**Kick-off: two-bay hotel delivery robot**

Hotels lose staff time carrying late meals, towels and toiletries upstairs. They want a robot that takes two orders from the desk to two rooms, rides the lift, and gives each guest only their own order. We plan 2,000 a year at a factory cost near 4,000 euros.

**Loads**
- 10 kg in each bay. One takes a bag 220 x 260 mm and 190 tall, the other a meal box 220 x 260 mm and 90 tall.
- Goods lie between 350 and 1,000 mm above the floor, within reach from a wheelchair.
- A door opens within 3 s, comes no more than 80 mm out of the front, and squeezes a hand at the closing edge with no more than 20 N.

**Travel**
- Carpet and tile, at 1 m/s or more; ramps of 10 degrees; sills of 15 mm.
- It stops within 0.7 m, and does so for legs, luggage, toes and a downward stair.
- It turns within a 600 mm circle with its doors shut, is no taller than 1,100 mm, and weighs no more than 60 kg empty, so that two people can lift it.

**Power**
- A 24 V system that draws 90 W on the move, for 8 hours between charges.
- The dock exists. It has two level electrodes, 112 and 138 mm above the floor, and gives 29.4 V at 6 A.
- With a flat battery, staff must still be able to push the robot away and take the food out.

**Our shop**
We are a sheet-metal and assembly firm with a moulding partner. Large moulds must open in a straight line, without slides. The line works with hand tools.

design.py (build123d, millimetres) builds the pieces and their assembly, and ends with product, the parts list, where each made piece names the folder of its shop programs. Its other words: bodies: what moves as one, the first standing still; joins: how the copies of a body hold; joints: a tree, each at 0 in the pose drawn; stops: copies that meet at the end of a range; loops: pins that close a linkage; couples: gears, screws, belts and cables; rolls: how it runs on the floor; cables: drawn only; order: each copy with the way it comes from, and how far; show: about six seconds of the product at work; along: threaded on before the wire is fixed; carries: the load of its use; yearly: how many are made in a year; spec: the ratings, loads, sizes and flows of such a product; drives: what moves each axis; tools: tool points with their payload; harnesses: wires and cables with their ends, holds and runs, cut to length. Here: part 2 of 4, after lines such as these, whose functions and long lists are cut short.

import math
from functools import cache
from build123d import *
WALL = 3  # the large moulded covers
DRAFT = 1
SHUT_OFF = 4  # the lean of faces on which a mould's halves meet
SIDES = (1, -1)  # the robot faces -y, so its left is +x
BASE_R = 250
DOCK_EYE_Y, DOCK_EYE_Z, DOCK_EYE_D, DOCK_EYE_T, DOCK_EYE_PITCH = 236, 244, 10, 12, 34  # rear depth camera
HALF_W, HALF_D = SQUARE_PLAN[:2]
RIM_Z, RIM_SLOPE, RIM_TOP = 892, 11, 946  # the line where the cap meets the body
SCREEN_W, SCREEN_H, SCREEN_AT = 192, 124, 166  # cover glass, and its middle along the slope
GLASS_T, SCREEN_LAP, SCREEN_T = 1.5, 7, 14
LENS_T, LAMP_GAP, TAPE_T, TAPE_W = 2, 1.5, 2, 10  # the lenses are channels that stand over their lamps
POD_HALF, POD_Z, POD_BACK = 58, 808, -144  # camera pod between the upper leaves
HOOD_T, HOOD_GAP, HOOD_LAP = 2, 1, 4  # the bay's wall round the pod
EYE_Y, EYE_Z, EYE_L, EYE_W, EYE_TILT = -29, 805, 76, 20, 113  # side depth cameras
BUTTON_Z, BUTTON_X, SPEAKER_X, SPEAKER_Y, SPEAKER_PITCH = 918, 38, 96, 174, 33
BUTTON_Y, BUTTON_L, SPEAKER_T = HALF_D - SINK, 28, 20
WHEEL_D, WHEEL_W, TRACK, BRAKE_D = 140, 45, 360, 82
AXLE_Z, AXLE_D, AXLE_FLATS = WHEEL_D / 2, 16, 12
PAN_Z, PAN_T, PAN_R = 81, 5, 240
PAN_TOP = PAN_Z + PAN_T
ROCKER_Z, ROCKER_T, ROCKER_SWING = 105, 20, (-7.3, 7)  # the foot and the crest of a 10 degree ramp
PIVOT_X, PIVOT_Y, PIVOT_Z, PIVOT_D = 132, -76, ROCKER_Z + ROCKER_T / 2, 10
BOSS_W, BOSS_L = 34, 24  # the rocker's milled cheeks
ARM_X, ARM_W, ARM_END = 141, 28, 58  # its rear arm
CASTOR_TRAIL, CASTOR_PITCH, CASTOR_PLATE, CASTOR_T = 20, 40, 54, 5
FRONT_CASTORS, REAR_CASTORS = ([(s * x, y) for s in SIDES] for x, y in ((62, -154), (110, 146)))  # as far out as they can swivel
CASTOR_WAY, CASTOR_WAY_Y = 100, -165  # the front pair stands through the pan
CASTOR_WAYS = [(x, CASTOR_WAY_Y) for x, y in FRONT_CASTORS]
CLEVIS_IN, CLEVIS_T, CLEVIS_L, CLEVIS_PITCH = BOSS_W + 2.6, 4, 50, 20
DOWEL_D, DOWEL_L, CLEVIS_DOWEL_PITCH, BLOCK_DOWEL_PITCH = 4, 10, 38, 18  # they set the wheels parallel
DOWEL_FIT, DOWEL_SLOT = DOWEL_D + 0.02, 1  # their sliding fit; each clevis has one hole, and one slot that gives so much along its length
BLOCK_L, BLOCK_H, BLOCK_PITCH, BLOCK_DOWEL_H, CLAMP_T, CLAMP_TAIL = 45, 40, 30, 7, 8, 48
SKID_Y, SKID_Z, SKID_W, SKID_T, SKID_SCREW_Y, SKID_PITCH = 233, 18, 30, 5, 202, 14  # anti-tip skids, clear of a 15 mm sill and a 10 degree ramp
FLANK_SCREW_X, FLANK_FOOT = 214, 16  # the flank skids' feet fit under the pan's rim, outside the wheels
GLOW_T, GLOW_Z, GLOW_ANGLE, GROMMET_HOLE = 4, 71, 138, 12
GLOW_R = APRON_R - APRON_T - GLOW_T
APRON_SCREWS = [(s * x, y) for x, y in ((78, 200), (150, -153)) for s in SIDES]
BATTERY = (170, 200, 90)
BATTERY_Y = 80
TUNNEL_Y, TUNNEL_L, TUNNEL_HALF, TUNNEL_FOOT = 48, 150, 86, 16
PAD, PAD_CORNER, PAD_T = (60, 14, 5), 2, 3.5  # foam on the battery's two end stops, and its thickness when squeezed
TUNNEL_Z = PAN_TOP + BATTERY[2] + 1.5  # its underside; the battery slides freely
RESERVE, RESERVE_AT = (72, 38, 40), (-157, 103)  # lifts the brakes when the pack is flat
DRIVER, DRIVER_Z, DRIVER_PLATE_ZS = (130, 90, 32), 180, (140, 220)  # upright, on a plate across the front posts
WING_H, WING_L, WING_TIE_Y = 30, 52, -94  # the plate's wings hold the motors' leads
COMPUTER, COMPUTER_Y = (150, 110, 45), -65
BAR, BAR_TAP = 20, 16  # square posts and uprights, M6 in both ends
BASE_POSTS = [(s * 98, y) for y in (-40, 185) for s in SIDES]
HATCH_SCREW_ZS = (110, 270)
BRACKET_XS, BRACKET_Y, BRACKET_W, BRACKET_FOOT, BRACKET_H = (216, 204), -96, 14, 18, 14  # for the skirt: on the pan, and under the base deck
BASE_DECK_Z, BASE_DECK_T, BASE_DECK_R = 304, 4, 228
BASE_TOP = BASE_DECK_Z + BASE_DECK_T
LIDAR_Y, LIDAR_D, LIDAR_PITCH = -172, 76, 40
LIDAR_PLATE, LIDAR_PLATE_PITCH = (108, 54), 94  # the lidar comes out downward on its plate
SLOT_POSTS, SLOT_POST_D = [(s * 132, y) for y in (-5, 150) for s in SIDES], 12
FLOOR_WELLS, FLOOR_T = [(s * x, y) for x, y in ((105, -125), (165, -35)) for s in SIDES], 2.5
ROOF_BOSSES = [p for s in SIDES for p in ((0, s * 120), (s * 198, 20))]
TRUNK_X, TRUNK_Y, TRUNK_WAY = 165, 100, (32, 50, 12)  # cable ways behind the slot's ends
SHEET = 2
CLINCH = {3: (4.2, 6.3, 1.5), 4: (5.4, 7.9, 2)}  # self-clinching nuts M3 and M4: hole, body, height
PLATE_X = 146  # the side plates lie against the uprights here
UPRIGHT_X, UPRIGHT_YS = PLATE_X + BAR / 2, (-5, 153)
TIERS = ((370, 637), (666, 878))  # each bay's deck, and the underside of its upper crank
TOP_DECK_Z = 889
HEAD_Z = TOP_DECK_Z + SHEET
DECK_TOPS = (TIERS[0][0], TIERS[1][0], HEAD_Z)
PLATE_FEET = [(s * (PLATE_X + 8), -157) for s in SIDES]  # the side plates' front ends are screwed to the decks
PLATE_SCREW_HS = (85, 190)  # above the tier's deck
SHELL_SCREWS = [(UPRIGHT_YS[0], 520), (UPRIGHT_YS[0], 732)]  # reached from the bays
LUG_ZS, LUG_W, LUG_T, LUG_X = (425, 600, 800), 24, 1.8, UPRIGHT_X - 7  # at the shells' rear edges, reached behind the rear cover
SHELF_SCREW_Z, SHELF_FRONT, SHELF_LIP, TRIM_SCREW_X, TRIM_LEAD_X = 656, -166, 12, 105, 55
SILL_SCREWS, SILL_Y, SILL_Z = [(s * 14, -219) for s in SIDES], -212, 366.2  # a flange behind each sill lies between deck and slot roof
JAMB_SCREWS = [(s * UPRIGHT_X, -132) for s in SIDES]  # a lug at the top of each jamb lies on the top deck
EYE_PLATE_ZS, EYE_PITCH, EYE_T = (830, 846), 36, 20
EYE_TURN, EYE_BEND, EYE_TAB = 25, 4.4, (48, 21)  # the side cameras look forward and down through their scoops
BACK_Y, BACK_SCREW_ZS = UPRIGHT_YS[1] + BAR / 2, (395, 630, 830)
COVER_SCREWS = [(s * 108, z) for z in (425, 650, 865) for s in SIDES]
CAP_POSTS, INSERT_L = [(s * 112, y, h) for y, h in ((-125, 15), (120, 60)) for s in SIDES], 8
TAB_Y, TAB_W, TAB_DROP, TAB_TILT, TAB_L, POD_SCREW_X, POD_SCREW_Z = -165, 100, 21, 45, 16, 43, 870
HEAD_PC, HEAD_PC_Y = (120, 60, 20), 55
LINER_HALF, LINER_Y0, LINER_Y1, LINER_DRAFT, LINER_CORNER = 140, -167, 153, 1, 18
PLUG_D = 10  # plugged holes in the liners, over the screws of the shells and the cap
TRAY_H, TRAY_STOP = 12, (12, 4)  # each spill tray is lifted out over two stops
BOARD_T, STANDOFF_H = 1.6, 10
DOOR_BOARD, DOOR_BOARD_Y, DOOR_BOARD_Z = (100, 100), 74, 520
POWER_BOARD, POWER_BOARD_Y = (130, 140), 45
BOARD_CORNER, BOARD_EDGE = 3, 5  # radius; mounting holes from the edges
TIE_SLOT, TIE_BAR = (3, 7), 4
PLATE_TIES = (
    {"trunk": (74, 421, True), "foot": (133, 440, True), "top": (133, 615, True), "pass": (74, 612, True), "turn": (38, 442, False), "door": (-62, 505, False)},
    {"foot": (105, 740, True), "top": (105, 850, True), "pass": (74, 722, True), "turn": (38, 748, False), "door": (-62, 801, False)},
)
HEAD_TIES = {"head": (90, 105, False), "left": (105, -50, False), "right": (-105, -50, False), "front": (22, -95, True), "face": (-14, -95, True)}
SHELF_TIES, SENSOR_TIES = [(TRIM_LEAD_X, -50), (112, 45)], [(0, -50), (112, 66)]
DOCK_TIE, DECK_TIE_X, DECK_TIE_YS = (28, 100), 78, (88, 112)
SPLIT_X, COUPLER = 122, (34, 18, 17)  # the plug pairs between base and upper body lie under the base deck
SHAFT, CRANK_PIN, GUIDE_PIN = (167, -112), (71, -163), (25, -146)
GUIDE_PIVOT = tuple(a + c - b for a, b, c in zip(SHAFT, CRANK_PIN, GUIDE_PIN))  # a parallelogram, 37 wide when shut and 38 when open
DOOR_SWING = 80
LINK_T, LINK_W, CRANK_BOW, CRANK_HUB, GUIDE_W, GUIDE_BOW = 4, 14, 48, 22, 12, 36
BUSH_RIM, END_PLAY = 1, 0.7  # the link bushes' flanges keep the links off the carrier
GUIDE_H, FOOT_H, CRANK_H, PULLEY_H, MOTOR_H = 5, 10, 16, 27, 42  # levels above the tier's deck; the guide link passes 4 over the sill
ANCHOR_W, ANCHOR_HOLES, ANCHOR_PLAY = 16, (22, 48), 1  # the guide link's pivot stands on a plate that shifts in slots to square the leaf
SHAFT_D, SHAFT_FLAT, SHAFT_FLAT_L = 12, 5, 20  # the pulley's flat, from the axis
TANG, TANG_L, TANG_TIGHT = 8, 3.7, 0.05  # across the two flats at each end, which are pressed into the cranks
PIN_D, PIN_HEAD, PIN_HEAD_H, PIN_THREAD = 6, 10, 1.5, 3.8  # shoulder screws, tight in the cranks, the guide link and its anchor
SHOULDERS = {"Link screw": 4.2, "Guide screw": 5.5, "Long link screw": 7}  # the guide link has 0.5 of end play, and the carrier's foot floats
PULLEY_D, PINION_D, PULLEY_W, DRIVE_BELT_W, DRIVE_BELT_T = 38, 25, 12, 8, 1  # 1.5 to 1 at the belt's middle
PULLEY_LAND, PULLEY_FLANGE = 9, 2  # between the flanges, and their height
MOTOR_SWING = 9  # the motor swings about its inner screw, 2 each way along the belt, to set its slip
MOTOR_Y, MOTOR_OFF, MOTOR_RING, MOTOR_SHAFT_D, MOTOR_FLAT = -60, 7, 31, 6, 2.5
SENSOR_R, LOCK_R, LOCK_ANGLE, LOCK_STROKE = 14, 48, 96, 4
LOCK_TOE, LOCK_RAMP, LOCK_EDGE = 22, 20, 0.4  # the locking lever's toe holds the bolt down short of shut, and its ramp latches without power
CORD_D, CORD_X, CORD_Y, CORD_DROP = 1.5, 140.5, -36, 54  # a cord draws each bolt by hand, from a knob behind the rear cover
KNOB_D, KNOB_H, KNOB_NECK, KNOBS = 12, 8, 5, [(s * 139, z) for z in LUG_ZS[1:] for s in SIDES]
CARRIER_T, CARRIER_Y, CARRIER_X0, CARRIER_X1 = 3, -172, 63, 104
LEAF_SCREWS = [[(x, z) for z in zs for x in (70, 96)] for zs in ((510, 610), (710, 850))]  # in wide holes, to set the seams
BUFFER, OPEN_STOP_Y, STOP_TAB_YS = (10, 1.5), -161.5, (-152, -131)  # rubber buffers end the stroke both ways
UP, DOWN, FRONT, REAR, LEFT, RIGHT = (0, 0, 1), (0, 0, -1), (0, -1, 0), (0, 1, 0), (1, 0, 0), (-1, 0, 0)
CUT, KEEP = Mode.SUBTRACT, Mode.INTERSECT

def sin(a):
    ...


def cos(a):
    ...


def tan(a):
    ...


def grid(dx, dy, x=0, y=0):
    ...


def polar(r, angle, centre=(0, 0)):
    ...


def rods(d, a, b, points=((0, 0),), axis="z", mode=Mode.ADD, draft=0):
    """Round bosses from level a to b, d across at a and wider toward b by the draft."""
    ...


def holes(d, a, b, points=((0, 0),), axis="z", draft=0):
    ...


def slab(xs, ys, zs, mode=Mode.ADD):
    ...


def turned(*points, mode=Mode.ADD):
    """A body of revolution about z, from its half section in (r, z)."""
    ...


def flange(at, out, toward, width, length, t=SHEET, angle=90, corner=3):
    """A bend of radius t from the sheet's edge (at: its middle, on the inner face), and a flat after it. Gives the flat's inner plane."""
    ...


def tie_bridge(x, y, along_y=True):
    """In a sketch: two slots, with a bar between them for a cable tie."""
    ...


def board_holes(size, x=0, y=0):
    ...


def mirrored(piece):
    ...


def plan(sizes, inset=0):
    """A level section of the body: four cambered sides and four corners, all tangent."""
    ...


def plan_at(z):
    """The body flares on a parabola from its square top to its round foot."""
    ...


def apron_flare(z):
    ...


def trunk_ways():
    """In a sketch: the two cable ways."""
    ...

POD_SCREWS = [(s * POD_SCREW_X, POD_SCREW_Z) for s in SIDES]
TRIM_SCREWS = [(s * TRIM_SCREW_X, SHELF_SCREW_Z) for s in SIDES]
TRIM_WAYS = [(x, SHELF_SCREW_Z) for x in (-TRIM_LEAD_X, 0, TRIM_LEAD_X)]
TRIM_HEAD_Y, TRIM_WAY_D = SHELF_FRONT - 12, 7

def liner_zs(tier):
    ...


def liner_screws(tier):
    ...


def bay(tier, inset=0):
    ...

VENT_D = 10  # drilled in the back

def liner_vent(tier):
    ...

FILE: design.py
def hood(inset=0):
    """The room of the camera pod in the upper bay, solid."""
    grow = HOOD_GAP + HOOD_T - inset
    with BuildPart() as block:
        with BuildSketch(Plane.XY.offset(POD_Z - grow)) as floor:
            with Locations((0, -HALF_D)):
                Trapezoid(2 * (POD_HALF + grow + 0.5), POD_BACK + grow + HALF_D, 90 - DRAFT, align=(Align.CENTER, Align.MIN))
            fillet(floor.vertices(), grow + 1.5)
        extrude(amount=RIM_Z - POD_Z, taper=-DRAFT)
        fillet(block.edges().group_by(Axis.Z)[0], grow + 1)
    return block.part


HOOD_MOUTH = Plane((0, LINER_Y0, liner_zs(1)[1] + 1.5), z_dir=(0, cos(SHUT_OFF), sin(SHUT_OFF)))  # it leans as the mould's shut-off does


def make_pod_hood():
    """Closes the bay round the pod; its flange lies on the liner's roof."""
    reach = HOOD_GAP + HOOD_T + HOOD_LAP
    with BuildPart() as wall:
        with Locations(Pos(0, LINER_Y0, liner_zs(1)[1]) * Rot(-LINER_DRAFT, 0, 0)):
            Box(2 * (POD_HALF + reach + 1), 2 * (POD_BACK + reach + 1 - LINER_Y0), 2 * HOOD_T, align=(Align.CENTER, Align.CENTER, Align.MIN))
        add(hood())
        add(hood(HOOD_T), mode=CUT)
        split(bisect_by=Plane.XY.offset(HOOD_MOUTH.origin.Z), keep=Keep.BOTTOM)
        split(bisect_by=HOOD_MOUTH)
    return wall.part


@cache
def liner_moulding(tier):
    with BuildPart() as tub:
        add(bay(tier))
        add(bay(tier, WALL), mode=CUT)
        rods(7, BACK_Y, LINER_Y1, liner_screws(tier), "y", draft=DRAFT)
        holes(2.8, BACK_Y, LINER_Y1, liner_screws(tier), "y")
        if tier:  # the hood round the camera pod is bonded in here
            add(hood(-0.1), mode=CUT)
    return tub.part


def liner_plugs(tier):
    """The mouths of the service holes on the outer face; z points into the bay."""
    def narrowing(y):
        return (y - LINER_Y0) * tan(LINER_DRAFT)

    y, z = SHELL_SCREWS[tier]
    sides = [Plane((s * (LINER_HALF - narrowing(y)), y, z), z_dir=(-s, 0, 0)) for s in SIDES]
    return sides + [Plane((x, y, liner_zs(tier)[1] - narrowing(y)), z_dir=DOWN) for x, y, h in CAP_POSTS if tier]


def liner(tier):
    with BuildPart() as tub:
        add(liner_moulding(tier))
        holes(VENT_D, LINER_Y1 - WALL, LINER_Y1, [liner_vent(tier)], "y")
        with Locations(liner_plugs(tier)):
            Cylinder(PLUG_D / 2, 3 * WALL, mode=CUT)
    return tub.part


def make_lower_liner():
    return liner(0)


def make_upper_liner():
    return liner(1)


def tray(inset=0):
    with BuildPart() as dish:
        with BuildSketch(Plane.XY.offset(inset)):
            RectangleRounded(244 - 1.5 * inset, 296 - 1.5 * inset, 16 - 0.75 * inset)
        extrude(amount=TRAY_H - inset, taper=-20)
        fillet(dish.edges().group_by(Axis.Z)[0], 4 - inset)
    return dish.part


def make_spill_tray():
    with BuildPart() as dish:
        add(tray())
        add(tray(2), mode=CUT)
    return dish.part


# ================================================================ chassis and rockers
FRONT_CASTOR_SCREWS, CASTOR_SCREWS = ([p for c in pair for p in grid(CASTOR_PITCH, CASTOR_PITCH, *c)] for pair in (FRONT_CASTORS, REAR_CASTORS))
CLEVIS_SCREWS = grid(2 * PIVOT_X, CLEVIS_PITCH, 0, PIVOT_Y)
CLEVIS_DOWELS = grid(2 * PIVOT_X, CLEVIS_DOWEL_PITCH, 0, PIVOT_Y)
SKID_SCREWS = grid(SKID_PITCH, 2 * SKID_SCREW_Y)
FLANK_SCREWS = grid(2 * FLANK_SCREW_X, SKID_PITCH)
BRACKET_SCREWS = [[(s * x, BRACKET_Y + BRACKET_FOOT) for s in SIDES] for x in BRACKET_XS]
TUNNEL_SCREWS = grid(2 * (TUNNEL_HALF + 13), TUNNEL_L - 40, 0, TUNNEL_Y)
BATTERY_ENDS = BATTERY[1] / 2 + PAD_T
BATTERY_STOP_SCREWS = grid(50, 2 * BATTERY_ENDS + 28, 0, BATTERY_Y)
RESERVE_EARS = [(s * (RESERVE[0] / 2 + 6), 0) for s in SIDES]
RESERVE_SCREWS = [(RESERVE_AT[0] + x, RESERVE_AT[1]) for x, y in RESERVE_EARS]
DRIVER_Y = BASE_POSTS[0][1] - BAR / 2 - SHEET
DRIVER_SCREWS = grid(DRIVER[0] + 12, DRIVER[1] - 20, 0, DRIVER_Z)
DRIVER_PLATE_SCREWS = [(x, z) for z in DRIVER_PLATE_ZS for x, y in BASE_POSTS[:2]]
COMPUTER_SCREWS = grid(COMPUTER[0] + 12, COMPUTER[1] - 20, 0, COMPUTER_Y)
LIDAR_SCREWS = grid(LIDAR_PITCH, LIDAR_PITCH, 0, LIDAR_Y)
LIDAR_PLATE_SCREWS = grid(LIDAR_PLATE_PITCH, LIDAR_PITCH, 0, LIDAR_Y)
PAN_M4 = TUNNEL_SCREWS + BATTERY_STOP_SCREWS + RESERVE_SCREWS + BRACKET_SCREWS[0] + APRON_SCREWS
GLOW_WAY = polar(GLOW_R - 31, GLOW_ANGLE)


def make_chassis_pan():
    with BuildPart() as pan:
        with BuildSketch(Plane.XY.offset(PAN_Z)) as blank:
            Circle(PAN_R)
            for s in SIDES:  # wheel and axle block
                with Locations((s * TRACK / 2, 0)):
                    Rectangle(WHEEL_W + 9, WHEEL_D + 20, mode=CUT)
                with Locations((s * ARM_X, 0)):
                    Rectangle(58, BLOCK_L + 15, mode=CUT)
            fillet(blank.vertices().filter_by(lambda v: abs(v.X) < PAN_R - 1), 6)
            with Locations((0, -PAN_R)):  # bumper leads
                SlotOverall(40, 16, rotation=90, mode=CUT)
            with Locations(CASTOR_WAYS):
                Circle(CASTOR_WAY / 2, mode=CUT)
            with Locations(GLOW_WAY):
                Circle(GROMMET_HOLE / 2, mode=CUT)
        extrude(amount=PAN_T)
        holes(6.6, PAN_Z, PAN_TOP, BASE_POSTS)
        holes(5, PAN_Z, PAN_TOP, CASTOR_SCREWS + CLEVIS_SCREWS + SKID_SCREWS + FLANK_SCREWS)
        holes(4, PAN_Z, PAN_TOP, PAN_M4)
        holes(DOWEL_D, PAN_Z, PAN_TOP, CLEVIS_DOWELS)
    return pan.part


def make_driver_plate():
    half = BASE_POSTS[0][0] + BAR / 2
    with BuildPart() as plate:
        with BuildSketch(Plane.XZ.offset(-DRIVER_Y)):
            with Locations((0, DRIVER_Z)):
                RectangleRounded(2 * half, DRIVER[1] + 6, 5)
        extrude(amount=-SHEET)
        for s in SIDES:
            flange((s * half, DRIVER_Y, DRIVER_Z), (s, 0, 0), FRONT, WING_H, WING_L)
        with BuildSketch(Plane.YZ):
            with Locations((WING_TIE_Y, DRIVER_Z)), GridLocations(0, TIE_BAR + TIE_SLOT[0], 1, 2):
                RectangleRounded(*TIE_SLOT, 1, rotation=90)
        extrude(amount=BASE_R, both=True, mode=CUT)
        holes(4.5, DRIVER_Y, DRIVER_Y + SHEET, DRIVER_PLATE_SCREWS, "y")
        holes(CLINCH[4][0], DRIVER_Y, DRIVER_Y + SHEET, DRIVER_SCREWS, "y")
    return plate.part


def make_lidar_plate():
    with BuildPart() as plate:
        with BuildSketch(Plane.XY.offset(BASE_DECK_Z - SHEET)):
            with Locations((0, LIDAR_Y)):
                RectangleRounded(*LIDAR_PLATE, 5)
                Circle(12, mode=CUT)
        extrude(amount=SHEET)
        holes(3.4, BASE_DECK_Z - SHEET, BASE_DECK_Z, LIDAR_SCREWS)
        holes(4.5, BASE_DECK_Z - SHEET, BASE_DECK_Z, LIDAR_PLATE_SCREWS)
    return plate.part


def make_skirt_bracket():
    """The origin is at the foot of the face on which the skirt's boss bears."""
    with BuildPart() as bracket:
        slab((-BRACKET_W / 2, BRACKET_W / 2), (2 * SHEET, BRACKET_FOOT + BRACKET_W / 2), (0, SHEET))
        fillet(bracket.edges().filter_by(Axis.Z).group_by(Axis.Y)[-1], 3)
        flange((0, 2 * SHEET, SHEET), FRONT, UP, BRACKET_W, BRACKET_H + BRACKET_W / 2 - 2 * SHEET)
        holes(4.5, 0, SHEET, [(0, BRACKET_FOOT)])
        holes(5, 0, SHEET, [(0, BRACKET_H)], "y")
    return bracket.part


def make_skid():
    inner, top, heel = SKID_Y - SKID_T, PAN_Z - 2 * SKID_T, SKID_Z + 2 * SKID_T
    with BuildPart() as skid:
        slab((-SKID_W / 2, SKID_W / 2), (inner, SKID_Y), (heel, top))
        flange((0, inner, top), UP, FRONT, SKID_W, 30, SKID_T, corner=8)
        flange((0, inner, heel), DOWN, FRONT, SKID_W, 14, SKID_T, corner=8)
        holes(5.5, PAN_Z - SKID_T, PAN_Z, SKID_SCREWS[:2])
    return skid.part


def make_flank_skid():
    """The left one; its heel turns outward under the apron, as far as the skirt reaches."""
    inner, top, heel = SKID_Y - SKID_T, PAN_Z - 2 * SKID_T, SKID_Z + 2 * SKID_T
    with BuildPart() as skid:
        slab((inner, SKID_Y), (-SKID_W / 2, SKID_W / 2), (heel, top))
        flange((inner, 0, top), UP, RIGHT, SKID_W, FLANK_FOOT, SKID_T, corner=5)
        flange((SKID_Y, 0, heel), DOWN, LEFT, SKID_W, BASE_R - SKID_Y - SKID_T, SKID_T, corner=8)
        holes(5.5, PAN_Z - SKID_T, PAN_Z, FLANK_SCREWS[::2])
    return skid.part


def clevis_blank():
    """Stands on the pan; the origin is in the middle of the face that bears on it."""
    half, rise = CLEVIS_IN / 2 - CLEVIS_T, PIVOT_Z - PAN_TOP
    with BuildPart() as clevis:
        slab((-half, half), (-CLEVIS_L / 2, CLEVIS_L / 2), (0, CLEVIS_T))
        for s in SIDES:
            flange((s * half, 0, CLEVIS_T), (s, 0, 0), UP, CLEVIS_L, rise + 4, CLEVIS_T, corner=10)
        holes(5.5, 0, CLEVIS_T, [(0, s * CLEVIS_PITCH / 2) for s in SIDES])
    return clevis.part


def make_pivot_clevis():
    """It serves either way round."""
    with BuildPart() as clevis:
        add(clevis_blank())
        holes(DOWEL_FIT, 0, CLEVIS_T, [(0, -CLEVIS_DOWEL_PITCH / 2)])
        with BuildSketch():
            with Locations((0, CLEVIS_DOWEL_PITCH / 2)):
                SlotCenterToCenter(DOWEL_SLOT, DOWEL_FIT, rotation=90)
        extrude(amount=CLEVIS_T, mode=CUT)
        holes(PIVOT_D, -CLEVIS_IN, CLEVIS_IN, [(0, PIVOT_Z - PAN_TOP)], "x")
    return clevis.part


PIVOT_GRIP = CLEVIS_IN / 2 + CLEVIS_T + 0.25
PIVOT_FIT, PIVOT_END, PIVOT_LEAD = PIVOT_D - 0.04, 3.5, 0.6
PIVOT_GROOVE_D, PIVOT_GROOVE_W = 8, 1.1  # DIN 6799


def make_pivot_pin():
    r, root, flank, end = PIVOT_FIT / 2, PIVOT_GROOVE_D / 2, PIVOT_GRIP + PIVOT_GROOVE_W, PIVOT_GRIP + PIVOT_END
    half = [(r, PIVOT_GRIP), (root, PIVOT_GRIP), (root, flank), (r, flank), (r, end - PIVOT_LEAD), (r - PIVOT_LEAD, end), (0, end)]
    with BuildPart() as pin:
        turned(*[(x, -z) for x, z in half[::-1]], *half)
    return pin.part


BLOCK_BOLTS = [(0, s * BLOCK_PITCH / 2) for s in SIDES]
BLOCK_DOWELS = [(s * BLOCK_DOWEL_PITCH / 2, 0) for s in SIDES]


def rocker_blank(stock=0):
    """The left one, which serves the right side turned over; the origin is on the pivot. stock: left on each cheek for the mill."""
    x, y = FRONT_CASTORS[0][0] - PIVOT_X, FRONT_CASTORS[0][1] - PIVOT_Y
    arm, pad, waist, neck = ARM_X - PIVOT_X, CASTOR_PLATE / 2, BOSS_W / 2 - 1, CLEVIS_L / 2 + 3
    outer = [(x + pad, y - pad), (x + pad, y + 5), (waist, -neck), (waist, neck), (arm + ARM_W / 2, neck + 9), (arm + ARM_W / 2, ARM_END - PIVOT_Y)]
    inner = [(x - pad, y - pad), (x - pad, y + pad), (x + 5, y + pad), (-waist, -neck), (-waist, neck - 10), (arm - ARM_W / 2, neck + 9), (arm - ARM_W / 2, ARM_END - PIVOT_Y)]
    with BuildPart() as blank:
        with BuildSketch() as outline:
            Polygon(*outer, *inner[::-1], align=None)
            fillet(outline.vertices(), 6)
            RectangleRounded(BOSS_W + 2 * stock, BOSS_L, 0.5 + stock)
        extrude(amount=ROCKER_T / 2, both=True)
        holes(5, -ROCKER_T, ROCKER_T, grid(CASTOR_PITCH, CASTOR_PITCH, x, y))
        holes(6, -ROCKER_T, ROCKER_T, [(arm + u, v - PIVOT_Y) for u, v in BLOCK_BOLTS])
        holes(DOWEL_D, -ROCKER_T, ROCKER_T, [(arm + u, v - PIVOT_Y) for u, v in BLOCK_DOWELS])
    return blank.part


def make_rocker():
    with BuildPart() as rocker:
        add(rocker_blank())
        holes(PIVOT_D + 2, -BOSS_W, BOSS_W, axis="x")
        chamfer(rocker.edges(Select.LAST).filter_by(lambda e: e.is_closed), 0.4)
    return rocker.part


def make_axle_block():
    """Hangs under the rocker, turned over. The origin is on the axle, whose flat stands 1 proud so that the clamp squeezes it."""
    foot = AXLE_Z - ROCKER_Z
    with BuildPart() as block:
        slab((-ARM_W / 2, ARM_W / 2), (-BLOCK_L / 2, BLOCK_L / 2), (foot, foot + BLOCK_H))
        Box(ARM_W, AXLE_D + 0.1, AXLE_FLATS, mode=CUT)
        holes(6.6, foot, foot + BLOCK_H, BLOCK_BOLTS)
        holes(DOWEL_FIT, foot, foot + BLOCK_DOWEL_H, BLOCK_DOWELS)
    return block.part


def make_axle_clamp():
    with BuildPart() as clamp:
        slab((-ARM_W / 2, ARM_W / 2), (-BLOCK_L / 2, CLAMP_TAIL), (0, CLAMP_T))
        holes(6.6, 0, CLAMP_T, BLOCK_BOLTS)
    return clamp.part


POST_TAP, POST_DRILL = 12, 16  # M6 in both ends


def round_post(d, length):
    with BuildPart() as post:
        rods(d, 0, length)
        chamfer(post.edges().filter_by(GeomType.CIRCLE), 0.5)
        for end, way in ((0, 1), (length, -1)):
            holes(6, end, end + way * POST_TAP)
            holes(5, end, end + way * POST_DRILL)
    return post.part


def make_slot_post():
    return round_post(SLOT_POST_D, TIERS[0][0] - SHEET - BASE_TOP)


def make_battery_tunnel():
    half, leg = TUNNEL_HALF - SHEET, TUNNEL_Z - PAN_TOP - 3 * SHEET
    with BuildPart() as tunnel:
        slab((-half, half), (TUNNEL_Y - TUNNEL_L / 2, TUNNEL_Y + TUNNEL_L / 2), (TUNNEL_Z, TUNNEL_Z + SHEET))
        for s in SIDES:
            flange((s * half, TUNNEL_Y, TUNNEL_Z), (s, 0, 0), DOWN, TUNNEL_L, leg, corner=0)
            flange((s * (TUNNEL_HALF + SHEET), TUNNEL_Y, PAN_TOP + 2 * SHEET), DOWN, (s, 0, 0), TUNNEL_L, TUNNEL_FOOT)
        holes(4.5, PAN_TOP, PAN_TOP + SHEET, TUNNEL_SCREWS)
        holes(4.2, TUNNEL_Z, TUNNEL_Z + SHEET, board_holes(POWER_BOARD, 0, POWER_BOARD_Y))
    return tunnel.part


def make_battery_pad():
    with BuildPart() as pad:
        with BuildSketch():
            RectangleRounded(*PAD[:2], PAD_CORNER)
        extrude(amount=-PAD[2])
    return pad.part


def make_battery_stop():
    """The origin is at the foot of the face that carries the pad."""
    with BuildPart() as stop:
        slab((-35, 35), (2 * SHEET, 22), (0, SHEET))
        fillet(stop.edges().filter_by(Axis.Z).group_by(Axis.Y)[-1], 3)
        flange((0, 2 * SHEET, SHEET), FRONT, UP, 70, 18)
        holes(4.5, 0, SHEET, [(x, y - BATTERY_Y - BATTERY_ENDS) for x, y in BATTERY_STOP_SCREWS[:2]])
    return stop.part


def square_post(z0, z1):
    slab((-BAR / 2, BAR / 2), (-BAR / 2, BAR / 2), (z0, z1))
    for end, way in ((z0, 1), (z1, -1)):
        holes(6, end, end + way * BAR_TAP)
        holes(5, end, end + way * (BAR_TAP + 3))


def make_base_post():
    with BuildPart() as post:
        square_post(PAN_TOP, BASE_DECK_Z)
        holes(4, -BAR, BAR, [(0, z) for z in HATCH_SCREW_ZS + DRIVER_PLATE_ZS], "y")
    return post.part


def make_base_deck():
    with BuildPart() as deck:
        with BuildSketch(Plane.XY.offset(BASE_DECK_Z)):
            Circle(BASE_DECK_R)
            trunk_ways()
            for s, y in zip((*SIDES, 1), (DECK_TIE_YS[0], *DECK_TIE_YS)):
                tie_bridge(s * DECK_TIE_X, y, False)
            tie_bridge(*DOCK_TIE)
        extrude(amount=BASE_DECK_T)
        holes(6.6, BASE_DECK_Z, BASE_TOP, BASE_POSTS + SLOT_POSTS)
        holes(4, BASE_DECK_Z, BASE_TOP, FLOOR_WELLS + COMPUTER_SCREWS + LIDAR_PLATE_SCREWS + BRACKET_SCREWS[1])
        holes(LIDAR_D + 3, BASE_DECK_Z, BASE_TOP, [(0, LIDAR_Y)])
    return deck.part


# ================================================================ upper frame
UPRIGHTS = [(s * UPRIGHT_X, y) for y in UPRIGHT_YS for s in SIDES]
GUIDE_PIVOTS = [(s * GUIDE_PIVOT[0], GUIDE_PIVOT[1]) for s in SIDES]  # the decks have room there for the shoulder screws' tips
ANCHOR_SCREWS = [(x, y + along) for x, y in GUIDE_PIVOTS for along in ANCHOR_HOLES]
PLATE_SCREW_ZS = [deck + h for deck, top in TIERS for h in PLATE_SCREW_HS]


def upright():
    square_post(TIERS[0][0], TOP_DECK_Z)
    holes(4, -BAR, BAR, [(0, z) for z in (*PLATE_SCREW_ZS, SHELF_SCREW_Z)], "x")


def make_front_upright():
    with BuildPart() as bar:
        upright()
        holes(4.5, -BAR, BAR, [(0, z) for y, z in SHELL_SCREWS], "x")
        holes(4, -BAR, BAR, [(0, z) for z in EYE_PLATE_ZS], "x")
    return bar.part


def make_rear_upright():
    with BuildPart() as bar:
        upright()
        holes(4, -BAR, BAR, [(0, z) for z in BACK_SCREW_ZS + LUG_ZS], "y")
    return bar.part


def make_lower_deck():
    top = TIERS[0][0]
    with BuildPart() as deck:
        with BuildSketch(Plane.XY.offset(top - SHEET)):
            add(plan(plan_at(top), WALL + 2))
            trunk_ways()
        extrude(amount=SHEET)
        holes(6.6, top - SHEET, top, SLOT_POSTS + UPRIGHTS)
        holes(CLINCH[4][0], top - SHEET, top, ANCHOR_SCREWS)
        holes(7, top - SHEET, top, GUIDE_PIVOTS)
        holes(3.9, top - SHEET, top, ROOF_BOSSES + SILL_SCREWS)
        holes(CLINCH[3][0], top - SHEET, top, PLATE_FEET)
    return deck.part


def make_middle_deck():
    top, half = TIERS[1][0], PLATE_X - 2 * SHEET
    left = [(UPRIGHT_X + 4, SHELF_FRONT + 2 * SHEET), (UPRIGHT_X + 4, -75), (half, -75), (half, BACK_Y - 1)]
    with BuildPart() as deck:
        with BuildSketch(Plane.XY.offset(top - SHEET)) as blank:
            Polygon(*left, *[(-x, y) for x, y in left[::-1]], align=None)
            fillet(blank.vertices().filter_by(lambda v: v.Y < 0), 4)
            for x, y in SENSOR_TIES + [(s * x, y) for x, y in SHELF_TIES for s in SIDES]:
                tie_bridge(x, y, y < 0)
        extrude(amount=SHEET)
        for s in SIDES:
            flange((s * half, BACK_Y - 1 - 114, top - SHEET), (s, 0, 0), DOWN, 228, SHELF_LIP)
        flange((0, SHELF_FRONT + 2 * SHEET, top - SHEET), FRONT, DOWN, 260, SHELF_LIP + 1)
        holes(CLINCH[4][0], top - SHEET, top, ANCHOR_SCREWS)
        holes(7, top - SHEET, top, GUIDE_PIVOTS)
        holes(3.4, top - SHEET, top, PLATE_FEET)
        holes(4.5, -PLATE_X, PLATE_X, [(y, SHELF_SCREW_Z) for y in UPRIGHT_YS], "x")
        holes(CLINCH[3][0], SHELF_FRONT, SHELF_FRONT + SHEET, TRIM_SCREWS, "y")
        holes(TRIM_WAY_D, SHELF_FRONT, SHELF_FRONT + SHEET, TRIM_WAYS, "y")
    return deck.part


HEAD_PC_SCREWS = grid(HEAD_PC[0] + 12, HEAD_PC[1] - 12, 0, HEAD_PC_Y)
# The front depth camera's seat, on the front of the top deck's tab; z is its line of sight. It sees the floor from 240 ahead of the skirt.
FRONT_EYE = Pos(0, TAB_Y + 2 * SHEET, TOP_DECK_Z - SHEET - TAB_DROP) * Rot(90 + TAB_TILT, 0, 0) * Pos(0, -6, 2 * SHEET)
FRONT_EYE_SCREWS = [FRONT_EYE * Pos(s * 22.5, 0, -SHEET) * Rot(180, 0, 0) for s in SIDES]


def make_top_deck():
    with BuildPart() as deck:
        with BuildSketch(Plane.XY.offset(TOP_DECK_Z)):
            with Locations((0, TAB_Y + 2 * SHEET)):
                RectangleRounded(2 * (PLATE_X + BAR), BACK_Y - TAB_Y - 2 * SHEET, 6, align=(Align.CENTER, Align.MIN))
            with Locations([(s * (PLATE_X + BAR), y) for s in SIDES for y in (-50, 100)]):  # cable ways
                RectangleRounded(36, 40, 8, mode=CUT)
            for bridge in HEAD_TIES.values():
                tie_bridge(*bridge)
        extrude(amount=SHEET)
        tab = flange((0, TAB_Y + 2 * SHEET, TOP_DECK_Z), FRONT, DOWN, TAB_W, TAB_DROP, corner=0)
        flange(tab.from_local_coords((0, TAB_DROP)), DOWN, REAR, TAB_W, TAB_L, angle=TAB_TILT)
        holes(6.6, TOP_DECK_Z, HEAD_Z, UPRIGHTS)
        holes(3.4, TOP_DECK_Z, HEAD_Z, PLATE_FEET)
        holes(4.5, TOP_DECK_Z, HEAD_Z, [p[:2] for p in CAP_POSTS])
        holes(CLINCH[3][0], TOP_DECK_Z, HEAD_Z, HEAD_PC_SCREWS)
        holes(CLINCH[4][0], TOP_DECK_Z, HEAD_Z, JAMB_SCREWS)
        holes(10, TOP_DECK_Z, HEAD_Z, [(x, y + (TOP_DECK_Z + SHEET / 2 - z) / tan(TAB_TILT)) for x, y, z in (p.position for p in FRONT_EYE_SCREWS)])  # for the driver
        holes(3.9, TAB_Y, TAB_Y + SHEET, POD_SCREWS, "y")
        with Locations(FRONT_EYE_SCREWS):
            Cylinder(1.7, 3 * SHEET, mode=CUT)
    return deck.part


BACK_SCREWS = [(s * UPRIGHT_X, z) for z in BACK_SCREW_ZS for s in SIDES]

def make_back_plate():
    with BuildPart() as plate:
        with BuildSketch(Plane.XZ.offset(-BACK_Y)):
            with Locations((0, TIERS[0][0] + 10)):
                RectangleRounded(2 * UPRIGHT_X + 14, 500, 6, align=(Align.CENTER, Align.MIN))
            with Locations((0, BUTTON_Z - 9)):  # tongue under the buttons
                RectangleRounded(80, 50, 6, align=(Align.CENTER, Align.MAX))
            with Locations([(s * (LUG_X + 18), z) for z in LUG_ZS for s in SIDES]):
                RectangleRounded(40, LUG_W + 4, 3, mode=CUT)
            with Locations([(x + math.copysign(KNOB_NECK, x), z) for x, z in KNOBS]):  # the release cords are laid in from the side
                Rectangle(2 * KNOB_NECK, CORD_D + 0.5, mode=CUT)
            with Locations(KNOBS):
                Circle(KNOB_NECK / 2, mode=CUT)
            with Locations([liner_vent(tier) for tier in (0, 1)]):
                RectangleRounded(140, 150, 20, mode=CUT)
        extrude(amount=-SHEET)
        holes(4.5, BACK_Y, BACK_Y + SHEET, BACK_SCREWS, "y")
        holes(3.9, BACK_Y, BACK_Y + SHEET, liner_screws(0) + liner_screws(1), "y")
        holes(CLINCH[4][0], BACK_Y, BACK_Y + SHEET, COVER_SCREWS, "y")
    return plate.part


def eye_bend(s):
    """Where the camera plate's tab begins, and the way it leaves: to the rear, across the slot."""
    return Vector(s * (PLATE_X + BAR + SHEET), *polar(-EYE_BEND, EYE_TILT - 90, (EYE_Y, EYE_Z))), Vector(0, *polar(1, EYE_TILT - 90))


def side_eye(s):
    """The side camera's seat on that tab; x runs up the slot, and z is its line of sight."""
    (at, out), normal = eye_bend(s), Vector(s, 0, 0)
    sight, along = normal * cos(EYE_TURN) - out * sin(EYE_TURN), out * cos(EYE_TURN) + normal * sin(EYE_TURN)
    return Plane(at + (normal - sight) * SHEET + along * (EYE_W / 2 + 1), x_dir=(0, *polar(1, EYE_TILT)), z_dir=sight).location


def eye_screws(s):
    return [side_eye(s) * Pos(t * EYE_PITCH / 2, 0, -SHEET) * Rot(180, 0, 0) for t in SIDES]


def make_camera_plate():
    """The left one."""
    (at, out), half = eye_bend(1), EYE_TAB[0] / 2
    with BuildPart() as plate:
        with BuildSketch(Plane(at, x_dir=out, z_dir=LEFT)) as blank:
            Polygon((0, -half), (0, half), (-3, half), (-3, half + 3), (26, half + 3), (26, 6), (50, 6), (50, half + 15), (-2, half + 15), (-12, half + 1), (-12, -half), align=None)
            fillet(blank.vertices().filter_by(lambda v: abs(v.X) > 1), 1.2)
        extrude(amount=-SHEET)
        flange(at, out, LEFT, *EYE_TAB, angle=EYE_TURN)
        with Locations(eye_screws(1)):
            Cylinder(1.7, 3 * SHEET, mode=CUT)
        holes(4.5, at.X - SHEET, at.X, [(UPRIGHT_YS[0], z) for z in EYE_PLATE_ZS], "x")
    return plate.part


def make_right_camera_plate():
    return mirrored(make_camera_plate())


# ================================================================ door drives
MOTOR = (SHAFT[0], MOTOR_Y)
MOTOR_SCREWS = [polar(MOTOR_RING / 2, a, (0, MOTOR_OFF)) for a in (150, 30, 90)]  # the pivot first; all three lie clear of pulley and belt
SENSORS = [polar(SENSOR_R, 90 + a, SHAFT) for a in (0, DOOR_SWING)]
LOCK = polar(LOCK_R, LOCK_ANGLE, SHAFT)


@cache
def side_plate(tier):
    """Braces the uprights; its two shelves carry a door's shaft, motor, sensors and lock, and its two tabs stop the cranks and stand on the decks."""
    (deck, crank), ceiling = TIERS[tier], DECK_TOPS[tier + 1] - SHEET
    z0, z1, inner = deck + MOTOR_H + SHEET, crank - 1 - 2 * SHEET, PLATE_X - SHEET
    tip, root = STOP_TAB_YS
    low, high = ([(LINER_Y0, end), (tip, end), (tip, neck), (root, neck), (root, edge), (BACK_Y - 1, edge)]
                 for end, neck, edge in ((deck + 2 * SHEET, deck + CRANK_H + LINK_T + 1.5, z0), (ceiling - 2 * SHEET, crank - 1.5, z1)))
    with BuildPart() as plate:
        with BuildSketch(Plane.YZ.offset(inner)) as blank:
            Polygon(*low, *high[::-1], align=None)
            fillet(blank.vertices().sort_by(Axis.Y)[2:-2], 1.5)
            for bridge in PLATE_TIES[tier].values():
                tie_bridge(*bridge)
        extrude(amount=SHEET)
        flange((PLATE_X, SHAFT[1] + 34, z0), DOWN, (1, 0, 0), 100, 38)
        flange((PLATE_X, SHAFT[1] + LOCK_R / 2 - 2, z1), UP, (1, 0, 0), LOCK_R + 26, 34)
        for (y, z), way, d in ((low[0], DOWN, 3.4), (high[0], UP, CLINCH[3][0])):
            flange((PLATE_X, (y + tip) / 2, z), way, LEFT, tip - y, 12, corner=6)
            holes(d, z, z + way[2] * 2 * SHEET, PLATE_FEET[:1])
        holes(SHAFT_D + 2, deck, crank, [SHAFT])
        holes(10, z1, crank, [LOCK])
        pivot, outer, rear = (Vector(MOTOR) + Vector(p) for p in MOTOR_SCREWS)
        holes(3.4, deck, z0, [(pivot.X, pivot.Y)])
        with BuildSketch(Plane.XY.offset(z0)):  # slots for the motor's swing
            for centre, d in ((Vector(MOTOR), 12.3), (outer, 3.4), (rear, 3.4)):
                arm = centre - pivot
                with BuildLine(mode=Mode.PRIVATE):
                    swing = CenterArc(pivot, arm.length, math.degrees(math.atan2(arm.Y, arm.X)) - MOTOR_SWING, 2 * MOTOR_SWING)
                SlotArc(swing, d)
        extrude(amount=-2 * SHEET, mode=CUT)
        holes(5, deck, z0, SENSORS)
        holes(TRIM_WAY_D, inner, PLATE_X, [(CORD_Y, crank - CORD_DROP)], "x")
        holes(4.5, inner, PLATE_X, [p for p in SHELL_SCREWS + [(y, z) for y in UPRIGHT_YS for z in PLATE_SCREW_ZS] if z0 < p[1] < z1], "x")
        if tier == 0:
            holes(4.2, inner, PLATE_X, board_holes(DOOR_BOARD, DOOR_BOARD_Y, DOOR_BOARD_Z), "x")
    return plate.part


def make_lower_left_plate():
    return side_plate(0)


def make_lower_right_plate():
    return mirrored(side_plate(0))


def make_upper_left_plate():
    return side_plate(1)


def make_upper_right_plate():
    return mirrored(side_plate(1))


@cache
def carrier(tier):
    """The leaf's backbone: its foot takes the lower crank and the guide link, its ear the upper crank."""
    foot, ear = TIERS[tier][0] + FOOT_H, TIERS[tier][1] + LINK_T + BUSH_RIM
    middle, width, root = (CARRIER_X0 + CARRIER_X1) / 2, CARRIER_X1 - CARRIER_X0, CARRIER_Y + CARRIER_T
    x, y = GUIDE_PIN
    with BuildPart() as strap:
        slab((CARRIER_X0, CARRIER_X1), (CARRIER_Y - CARRIER_T, CARRIER_Y), (foot + 2 * CARRIER_T, ear - CARRIER_T))
        flange((middle, CARRIER_Y, ear - CARRIER_T), UP, REAR, width, 14, CARRIER_T)
        flange((middle, CARRIER_Y, foot + 2 * CARRIER_T), DOWN, REAR, width, 0, CARRIER_T)
        with BuildSketch(Plane.XY.offset(foot)) as sole:
            Polygon((CARRIER_X0, root), (CARRIER_X1, root), (CARRIER_X1, root + 18), (x + 8, y + 8), (x - 8, y + 8), (x - 8, y - 8), (CARRIER_X0, root + 7), align=None)
            fillet(sole.vertices().filter_by(lambda v: v.Y > root + 1), 4)
        extrude(amount=CARRIER_T)
        holes(PIN_D + 2, foot, ear + CARRIER_T, [CRANK_PIN, GUIDE_PIN])
        holes(4.5, CARRIER_Y - CARRIER_T, CARRIER_Y, LEAF_SCREWS[tier], "y")
    return strap.part


def make_lower_left_carrier():
    return carrier(0)


def make_lower_right_carrier():
    return mirrored(carrier(0))


def make_upper_left_carrier():
    return carrier(1)


def make_upper_right_carrier():
    return mirrored(carrier(1))


REACH = (CRANK_PIN[0] - SHAFT[0], CRANK_PIN[1] - SHAFT[1])


def d_shape(d, flat):
    """A round with one flat, toward +y."""
    with BuildSketch() as shape:
        Circle(d / 2)
        with Locations((0, flat)):
            Rectangle(d, d, align=(Align.CENTER, Align.MIN), mode=CUT)
    return shape.sketch


def bowed(bow, width):
    """A link's outline, bowed so that it reaches round the door jamb."""
    with BuildSketch() as shape:
        with BuildLine(mode=Mode.PRIVATE):
            middle = SagittaArc((0, 0), REACH, -bow)
        SlotArc(middle, width)
    return shape.sketch


LEVER = Rot(0, 0, LOCK_ANGLE - 90)  # the locking lever lies along its y


def crank_blank(lever=False):
    with BuildPart() as crank:
        with BuildSketch():
            add(bowed(CRANK_BOW, LINK_W))
            Circle(CRANK_HUB / 2)
            if lever:
                with BuildSketch(mode=Mode.PRIVATE) as outline:
                    Polygon((-7, 0), (7, 0), (7, LOCK_R - 20), (LOCK_TOE, LOCK_R - 12), (LOCK_TOE, LOCK_R + 2), (7, LOCK_R + 8), (-7, LOCK_R + 8), align=None)
                    fillet(outline.vertices().filter_by(lambda v: v.Y > 1), 3)
                add(LEVER * outline.sketch)
            RectangleRounded(SHAFT_D - 0.6, TANG - 0.5, 1, mode=CUT)  # pilot for the broach
        extrude(amount=LINK_T / 2, both=True)
        holes(4, -LINK_T, LINK_T, [REACH])
        if lever:
            holes(6.4, -LINK_T, LINK_T, [polar(LOCK_R, LOCK_ANGLE)])
    return crank.part


def broach():
    with BuildSketch() as section:
        RectangleRounded(SHAFT_D - TANG_TIGHT, TANG - TANG_TIGHT, 1)
    extrude(section.sketch, LINK_T, both=True, mode=CUT)


def make_door_crank():
    with BuildPart() as crank:
        add(crank_blank())
        broach()
    return crank.part


def make_left_lock_crank():
    """The upper crank, with the locking lever."""
    edge = LINK_T / 2 - LOCK_EDGE
    with BuildPart() as crank:
        add(crank_blank(True))
        broach()
        with BuildSketch(Plane(LEVER * Plane.XZ.location)):  # ramp under the toe
            Polygon(polar(1, LOCK_RAMP, (LOCK_TOE, edge)), polar(-11, LOCK_RAMP, (LOCK_TOE, edge)), (LOCK_TOE + 1, -LINK_T), align=None)
        extrude(amount=-2 * LOCK_R, mode=CUT)
    return crank.part


def make_right_lock_crank():
    return mirrored(make_left_lock_crank())


def make_guide_link():
    with BuildPart() as link:
        with BuildSketch():
            add(bowed(GUIDE_BOW, GUIDE_W))
            with Locations((0, 0), REACH):
                Circle(7.5)
        extrude(amount=LINK_T / 2, both=True)
        holes(PIN_D + 2, -LINK_T, LINK_T)
        holes(4, -LINK_T, LINK_T, [REACH])
    return link.part


def make_guide_anchor():
    """The origin is under the guide link's pivot."""
    with BuildPart() as anchor:
        with BuildSketch():
            with Locations((0, ANCHOR_HOLES[1] / 2)):
                RectangleRounded(ANCHOR_W, ANCHOR_HOLES[1] + ANCHOR_W, 5)
            with Locations([(0, y) for y in ANCHOR_HOLES]):
                SlotCenterToCenter(2 * ANCHOR_PLAY, 4.3, mode=CUT)
        extrude(amount=LINK_T)
        holes(4, 0, LINK_T)
    return anchor.part


def shaft_length(tier):
    """Between the shoulders."""
    return TIERS[tier][1] - TIERS[tier][0] - CRANK_H - LINK_T


SHAFT_TAP, SHAFT_DRILL = 9, 12  # M4 in both ends


def door_shaft(tier):
    length = shaft_length(tier)
    with BuildPart() as shaft:
        rods(SHAFT_D, -TANG_L, length + TANG_L)
        chamfer([shaft.edges().sort_by(Axis.Z)[k] for k in (0, -1)], 0.3)
        slab((-SHAFT_D, SHAFT_D), (SHAFT_FLAT, SHAFT_D), (0, SHAFT_FLAT_L), CUT)
        for end, way in ((-TANG_L, 1), (length + TANG_L, -1)):
            for s in SIDES:
                slab((-SHAFT_D, SHAFT_D), (s * TANG / 2, s * SHAFT_D), (end, end + way * TANG_L), CUT)
            holes(4, end, end + way * SHAFT_TAP)
            holes(3.3, end, end + way * SHAFT_DRILL)
    return shaft.part


def make_lower_shaft():
    return door_shaft(0)


def make_upper_shaft():
    return door_shaft(1)


def pulley_rim(r, flare=0):
    """The half section of a rim between two flanges, from below."""
    upper = [(r, PULLEY_LAND / 2), (r + PULLEY_FLANGE, PULLEY_LAND / 2 + flare), (r + PULLEY_FLANGE, PULLEY_W / 2)]
    return [(x, -z) for x, z in upper[::-1]] + upper


def make_door_pulley():
    """A flat-belt pulley: flanged rim, web and hub. The origin is in the belt's middle."""
    r, w, hub = PULLEY_D / 2, PULLEY_W / 2, SHAFT_D / 2 + 2.6
    z0, z1 = CRANK_H + LINK_T - PULLEY_H, MOTOR_H - SHEET - 1 - END_PLAY - PULLEY_H
    with BuildPart() as pulley:
        turned((0, z0), (hub - 0.3, z0), (hub, w - 2.5), (r - 2.3, w - 2.5), (r - 2, -w), *pulley_rim(r, 0.3), (hub, w), (hub - 0.2, z1), (0, z1))
        extrude(d_shape(SHAFT_D + 0.1, SHAFT_FLAT + 0.05), 20, both=True, mode=CUT)
        holes(SHAFT_D + 0.3, PULLEY_W / 2, z1, draft=DRAFT)
        rods(7, PULLEY_W / 2 + 2, PULLEY_W / 2, [(0, SENSOR_R)], draft=2)
        holes(4.15, PULLEY_W / 2, PULLEY_W / 2 + 2, [(0, SENSOR_R)])
    return pulley.part


def make_motor_pulley():
    r, w, bore = PINION_D / 2, PULLEY_W / 2, MOTOR_SHAFT_D / 2
    with BuildPart() as pulley:
        turned((bore, -w), *pulley_rim(r), (bore, w))
        holes(4, 0, PINION_D, axis="y")  # set screw onto the shaft's flat
    return pulley.part


# ================================================================ circuit boards
def board(size):
    with BuildPart() as laminate:
        with BuildSketch():
            RectangleRounded(*size, BOARD_CORNER)
        extrude(amount=BOARD_T)
        holes(3.2, 0, BOARD_T, board_holes(size))
    return laminate.part


def make_power_board():
    return board(POWER_BOARD)


def make_door_board():
    return board(DOOR_BOARD)


# ================================================================ bought parts
@cache
def make_screw(standard):
    """Named as in the catalogue; the origin is on the face that bears, and the shank points to -z."""
    kind, size = standard.split()
    d, length = (float(v) for v in size.lstrip("M").split("x"))
    head, high = {"ISO7380": ({6: 10.5}.get(d, 1.9 * d), 0.55 * d), "ISO4762": (1.5 * d + 1, d), "TAPPING": (1.9 * d, 0.8 * d), "ISO10642": (2.24 * d, 0), "ISO4026": (d, 0)}[kind]
    r, rim = d / 2, head / 2
    tip = [(0.1 * d, -length), (r, 0.8 * d - length)] if kind == "TAPPING" else [(0.38 * d, -length), (r, 0.12 * d - length)]
    crest = {"ISO4026": [(r, 0)], "ISO10642": [(r, r - rim), (rim, 0)], "ISO4762": [(r, 0), (rim, 0), (rim, 0.9 * high), (0.9 * rim, high)]}.get(kind, [(r, 0), (rim, 0), (rim, 0.2 * high), (0.8 * rim, 0.7 * high), (0.5 * rim, high)])
    with BuildPart() as screw:
        turned((0, -length), *tip, *crest, (0, high))
        with BuildSketch(Plane.XY.offset(high)):
            if kind == "TAPPING":
                for turn in (0, 90):
                    Rectangle(0.9 * d, 0.2 * d, rotation=turn)
            else:
                RegularPolygon({"ISO4762": 5, "ISO4026": 2}.get(kind, {3: 2, 4: 2.5, 5: 3, 6: 4}[d]) / 2, 6, major_radius=False)
        extrude(amount=-0.4 * d, mode=CUT)
    return screw.part


# Sockets take these plugs: width, height, and how deep they go in.
PLUGS = {
    "XT60": (15.5, 8.2, 8), "Mini-Fit 2x6": (26.4, 9.6, 9), "Micro-Fit 2x3": (9.9, 6.9, 6), "RJ45": (11.7, 6.6, 13), "USB-A": (12, 4.5, 12), "USB-C": (8.3, 2.5, 6.5),
    "JST XH 2": (7.3, 5.7, 5), "JST PH 6": (13.8, 4.5, 4.5), "JST PH 4": (9.8, 4.5, 4.5), "JST PH 3": (7.8, 4.5, 4.5), "JST PH 2": (5.8, 4.5, 4.5), "JST GH 4": (6.2, 4.2, 3),
}
SHROUD = 1.5


def on_case(size, out, along, z):
    """A point on the side of a case that faces that way."""
    return (out[0] * size[0] / 2 or along, out[1] * size[1] / 2 or along, z), out


# For each bought unit, in its own frame: the plug, where its socket stands, and the way it faces.
SOCKETS = {
    "Battery": {"supply": ("XT60", *on_case(BATTERY, REAR, 50, 64)), "data": ("JST PH 3", *on_case(BATTERY, REAR, 32, 80))},
    "Reserve battery": {"supply": ("JST PH 2", (0, 0, RESERVE[2]), UP)},
    "Motor driver": {
        name: (kind, (x, y, DRIVER[2]), UP)
        for name, kind, x, y in (("supply", "XT60", 36, 32), ("control", "JST PH 6", -36, 32), ("edges", "JST PH 4", 0, -32), ("left", "Mini-Fit 2x6", 42, -32), ("right", "Mini-Fit 2x6", -42, -32))
    },
    "Navigation computer": {
        "supply": ("Micro-Fit 2x3", *on_case(COMPUTER, REAR, 10, 22)), "network": ("RJ45", *on_case(COMPUTER, REAR, 45, 22)),
        "dock": ("USB-A", *on_case(COMPUTER, REAR, -DOCK_TIE[0], 12)), "lidar": ("JST GH 4", *on_case(COMPUTER, FRONT, 0, 22)),
    },
    "Network coupler": {name: ("RJ45", *on_case(COUPLER, out, 0, COUPLER[2] / 2)) for name, out in (("base", RIGHT), ("body", LEFT))},
    "Dock camera": {"data": ("USB-C", (0, 0, -DOCK_EYE_T), DOWN)},
    "Head computer": {
        **{name: ("USB-A", *on_case(HEAD_PC, FRONT, x, 10)) for name, x in (("left", 45), ("front", 15), ("face", -15), ("right", -45))},
        "screen": ("USB-C", *on_case(HEAD_PC, LEFT, 0, 10)), "network": ("RJ45", *on_case(HEAD_PC, RIGHT, 0, 10)),
        "supply": ("JST XH 2", *on_case(HEAD_PC, REAR, 35, 10)), "sound": ("JST PH 4", *on_case(HEAD_PC, REAR, -30, 10)),
    },
    "Lidar base": {"data": ("JST GH 4", (0, 0, 0), DOWN)},
    "Touchscreen": {"video": ("USB-C", (SCREEN_W / 2 - SCREEN_LAP - SHROUD, 0, -10), LEFT)},
    "Stop switch": {"contacts": ("JST PH 4", (0, 0, -BUTTON_L), DOWN)},
    **{name: {"contacts": ("JST PH 2", (0, 0, -BUTTON_L), DOWN)} for name in ("Button switch", "Release switch")},
}


def mouth(unit, socket):
    kind, at, out = SOCKETS[unit][socket]
    return Plane(at, x_dir=REAR if out[0] else LEFT, z_dir=out).offset(SHROUD)


def sockets(unit):
    for socket, (kind, at, out) in SOCKETS[unit].items():
        wide, high, deep = PLUGS[kind]
        with Locations(mouth(unit, socket)):
            Box(wide + 2, high + 2, SHROUD, align=(Align.CENTER, Align.CENTER, Align.MAX))
            Box(wide + 0.3, high + 0.3, deep, align=(Align.CENTER, Align.CENTER, Align.MAX), mode=CUT)
            if kind == "XT60":
                with GridLocations(7.2, 0, 2, 1):
                    Cylinder(1.75, deep, align=(Align.CENTER, Align.CENTER, Align.MAX))


LIP = 1.5  # of grommets


def make_grommet(hole, t, blind=False):
    r = hole / 2
    bore = 0 if blind else r - LIP
    with BuildPart() as grommet:
        turned((bore, -LIP), (r + LIP, -LIP), (r + LIP, 0), (r, 0), (r, t), (r + LIP, t), (r + LIP, t + LIP), (bore, t + LIP))
    return grommet.part


def make_trunk_grommet(t):
    with BuildPart() as grommet:
        for grow, z, high, mode in ((LIP, -LIP, LIP, Mode.ADD), (0, 0, t, Mode.ADD), (LIP, t, LIP, Mode.ADD), (-LIP, -LIP, t + 2 * LIP, CUT)):
            with BuildSketch(Plane.XY.offset(z)):
                RectangleRounded(*[size + k * grow for size, k in zip(TRUNK_WAY, (2, 2, 1))])
            extrude(amount=high, mode=mode)
    return grommet.part


def make_clinch_nut(d):
    hole, body, high = CLINCH[d]
    with BuildPart() as nut:
        turned((d / 2, -0.9), (hole / 2, -0.9), (hole / 2, 0), (body / 2, 0), (body / 2, high), (d / 2, high))
    return nut.part


def make_dowel():
    with BuildPart() as dowel:
        rods(DOWEL_D, 0, DOWEL_L)
        chamfer(dowel.edges().filter_by(GeomType.CIRCLE), 0.4)
    return dowel.part


def make_shoulder_screw(name):
    """The origin is on the shoulder's end, and the thread points to -z."""
    r, length = PIN_D / 2 - 0.01, SHOULDERS[name]
    with BuildPart() as screw:
        turned((0, -PIN_THREAD), (1.6, -PIN_THREAD), (2, 0.4 - PIN_THREAD), (2, 0), (r, 0), (r, length), (PIN_HEAD / 2, length), (PIN_HEAD / 2, length + PIN_HEAD_H), (0, length + PIN_HEAD_H))
        with BuildSketch(Plane.XY.offset(length + PIN_HEAD_H)):
            RegularPolygon(1.5, 6, major_radius=False)
        extrude(amount=-2.5, mode=CUT)
    return screw.part


def make_pull_knob():
    """Its bead keeps it in the back plate until it is pulled; the cord's knot lies in the head."""
    bore, neck, head, grip = CORD_D / 2, KNOB_NECK / 2, KNOB_D / 2, KNOB_H - 2
    with BuildPart() as knob:
        turned((bore, -SHEET - LIP), (neck, -SHEET - LIP), (neck + 0.7, -SHEET), (neck, -SHEET), (neck, 0), (neck + LIP, 0), (neck + LIP, grip - 2),
               (head, grip), (head, KNOB_H), (neck, KNOB_H), (neck, grip - 2), (bore, grip - 2))
    return knob.part


def make_ring(bore, d, t):
    """Washers, spacers, sleeves, inserts and magnets."""
    with BuildPart() as ring:
        rods(d, 0, t)
        if bore:
            holes(bore, 0, t)
    return ring.part


def make_e_clip(groove, d, t):
    with BuildPart() as clip:
        rods(d, 0, t)
        holes(groove, 0, t)
        slab((0, d), (-0.4 * groove, 0.4 * groove), (0, t), CUT)
    return clip.part


def make_bush(bore, length, rim, t=BUSH_RIM):
    with BuildPart() as bush:
        r = bore / 2
        turned((r + 0.03, t), (rim / 2, t), (rim / 2, 0), (r + 1, 0), (r + 1, t + 0.4 - length), (r + 0.7, t - length), (r + 0.03, t - length))
    return bush.part


def make_foot(d, h):
    with BuildPart() as foot:
        turned((0, 0), (d / 2, 0), (0.42 * d, -h), (0, -h))
    return foot.part


def hexagon(flats, z0, z1):
    with BuildSketch(Plane.XY.offset(z0)) as section:
        RegularPolygon(flats / 2, 6, major_radius=False)
    extrude(section.sketch, z1 - z0)


def make_cap_standoff(h):
    with BuildPart() as standoff:
        hexagon(7, 0, h)
        rods(4, h, h + 6)
        holes(4, 0, 10)
    return standoff.part


LEAD_X, ELBOW_H = ARM_X - ARM_W / 2 - 7, 18  # where the hub motor's lead rises from the axle's end


def make_hub_stator():
    """Fixed axle with its flats, the wound stator, the holding brake, two bearings and the lead's elbow; +x is outboard."""
    end, shoulder = LEAD_X - TRACK / 2, ARM_X + ARM_W / 2 - TRACK / 2
    with BuildPart() as stator:
        rods(AXLE_D, end + 6, 18, axis="x")
        for s in SIDES:
            slab((end, shoulder), (-AXLE_D, AXLE_D), (s * AXLE_FLATS / 2, s * AXLE_D), CUT)
            rods(35, s * 10, s * 18, axis="x")
        with BuildSketch(Plane.YZ):
            Circle(48)
            with PolarLocations(41, 18):
                Rectangle(16, 4, mode=CUT)
        extrude(amount=10, both=True)
        rods(BRAKE_D, 10, 17.5, axis="x")
        rods(10, end - 5, end + 6, axis="x")
        rods(9, 0, ELBOW_H, [(end, 0)])
    return stator.part


def make_hub_wheel():
    with BuildPart() as wheel:
        rods(WHEEL_D, -WHEEL_W / 2, WHEEL_W / 2, axis="x")
        fillet(wheel.edges().filter_by(GeomType.CIRCLE), 8)
        for s in SIDES:
            holes(108, s * (WHEEL_W / 2 - 1.5), s * WHEEL_W, axis="x")
        rods(6, WHEEL_W / 2 - 1.5, WHEEL_W / 2, [polar(47, a) for a in range(0, 360, 60)], "x")
        holes(97.4, -12, 12, axis="x")
        holes(35.1, -18.1, 18.1, axis="x")
        holes(BRAKE_D + 2, 0, 18.1, axis="x")
        holes(AXLE_D + 0.1, -WHEEL_W, 0, axis="x")
    return wheel.part


def make_castor_plate():
    with BuildPart() as plate:
        with BuildSketch():
            RectangleRounded(CASTOR_PLATE, CASTOR_PLATE, 6)
        extrude(amount=-CASTOR_T)
        holes(5.5, -CASTOR_T, 0, grid(CASTOR_PITCH, CASTOR_PITCH))
        turned((0, -CASTOR_T), (18, -CASTOR_T), (18, -10), (5, -10), (5, -14), (8, -14), (8, -16), (0, -16))
    return plate.part


def make_castor_fork(d, height):
    axle = (CASTOR_TRAIL, d / 2 - height)
    with BuildPart() as fork:
        rods(36, -17.5, -10.05)
        with BuildSketch(Plane.YZ):
            Polygon((-14, -17), (CASTOR_TRAIL - 8, axle[1] - 6), (CASTOR_TRAIL + 10, axle[1]), (16, -17), align=None)
            with Locations(axle):
                Circle(10.5)
        extrude(amount=6, both=True)
        rods(8, -22, 22, [axle], "x")
        for s in SIDES:
            rods(14, s * 20.1, s * 22, [axle], "x")
        holes(10.1, -14, -10)
        holes(16.2, -16.1, -13.95)
    return fork.part


def make_castor_wheel(d):
    with BuildPart() as wheel:
        rods(d, 6.1, 24, axis="x")
        fillet(wheel.edges().filter_by(GeomType.CIRCLE), 4)
        holes(8.1, 0, 24, axis="x")
        holes(42, 20, 24, axis="x", draft=30)
    return wheel.part


def make_underglow():
    """Stands on the apron's inner wall, and shines down from its edge."""
    wall = [(GLOW_R + GLOW_T + apron_flare(z), z) for z in (GLOW_Z - TAPE_W / 2, GLOW_Z + TAPE_W / 2)]
    with BuildPart() as tape:
        with BuildSketch(Plane.XZ.rotated((0, 0, -85))):
            Polygon(*wall, *[(r - GLOW_T, z) for r, z in wall[::-1]], align=None)
        revolve(axis=Axis.Z, revolution_arc=350)
    return tape.part


def make_battery():
    with BuildPart() as pack:
        Box(*BATTERY, align=(Align.CENTER, Align.CENTER, Align.MIN))
        fillet(pack.edges().filter_by(Axis.Y), 4)
        sockets("Battery")
        slab((-19, 19), (BATTERY[1] / 2, BATTERY[1] / 2 + 16), (60, 68))  # pull handle
        slab((-14, 14), (BATTERY[1] / 2, BATTERY[1] / 2 + 12), (60, 68), CUT)
    return pack.part
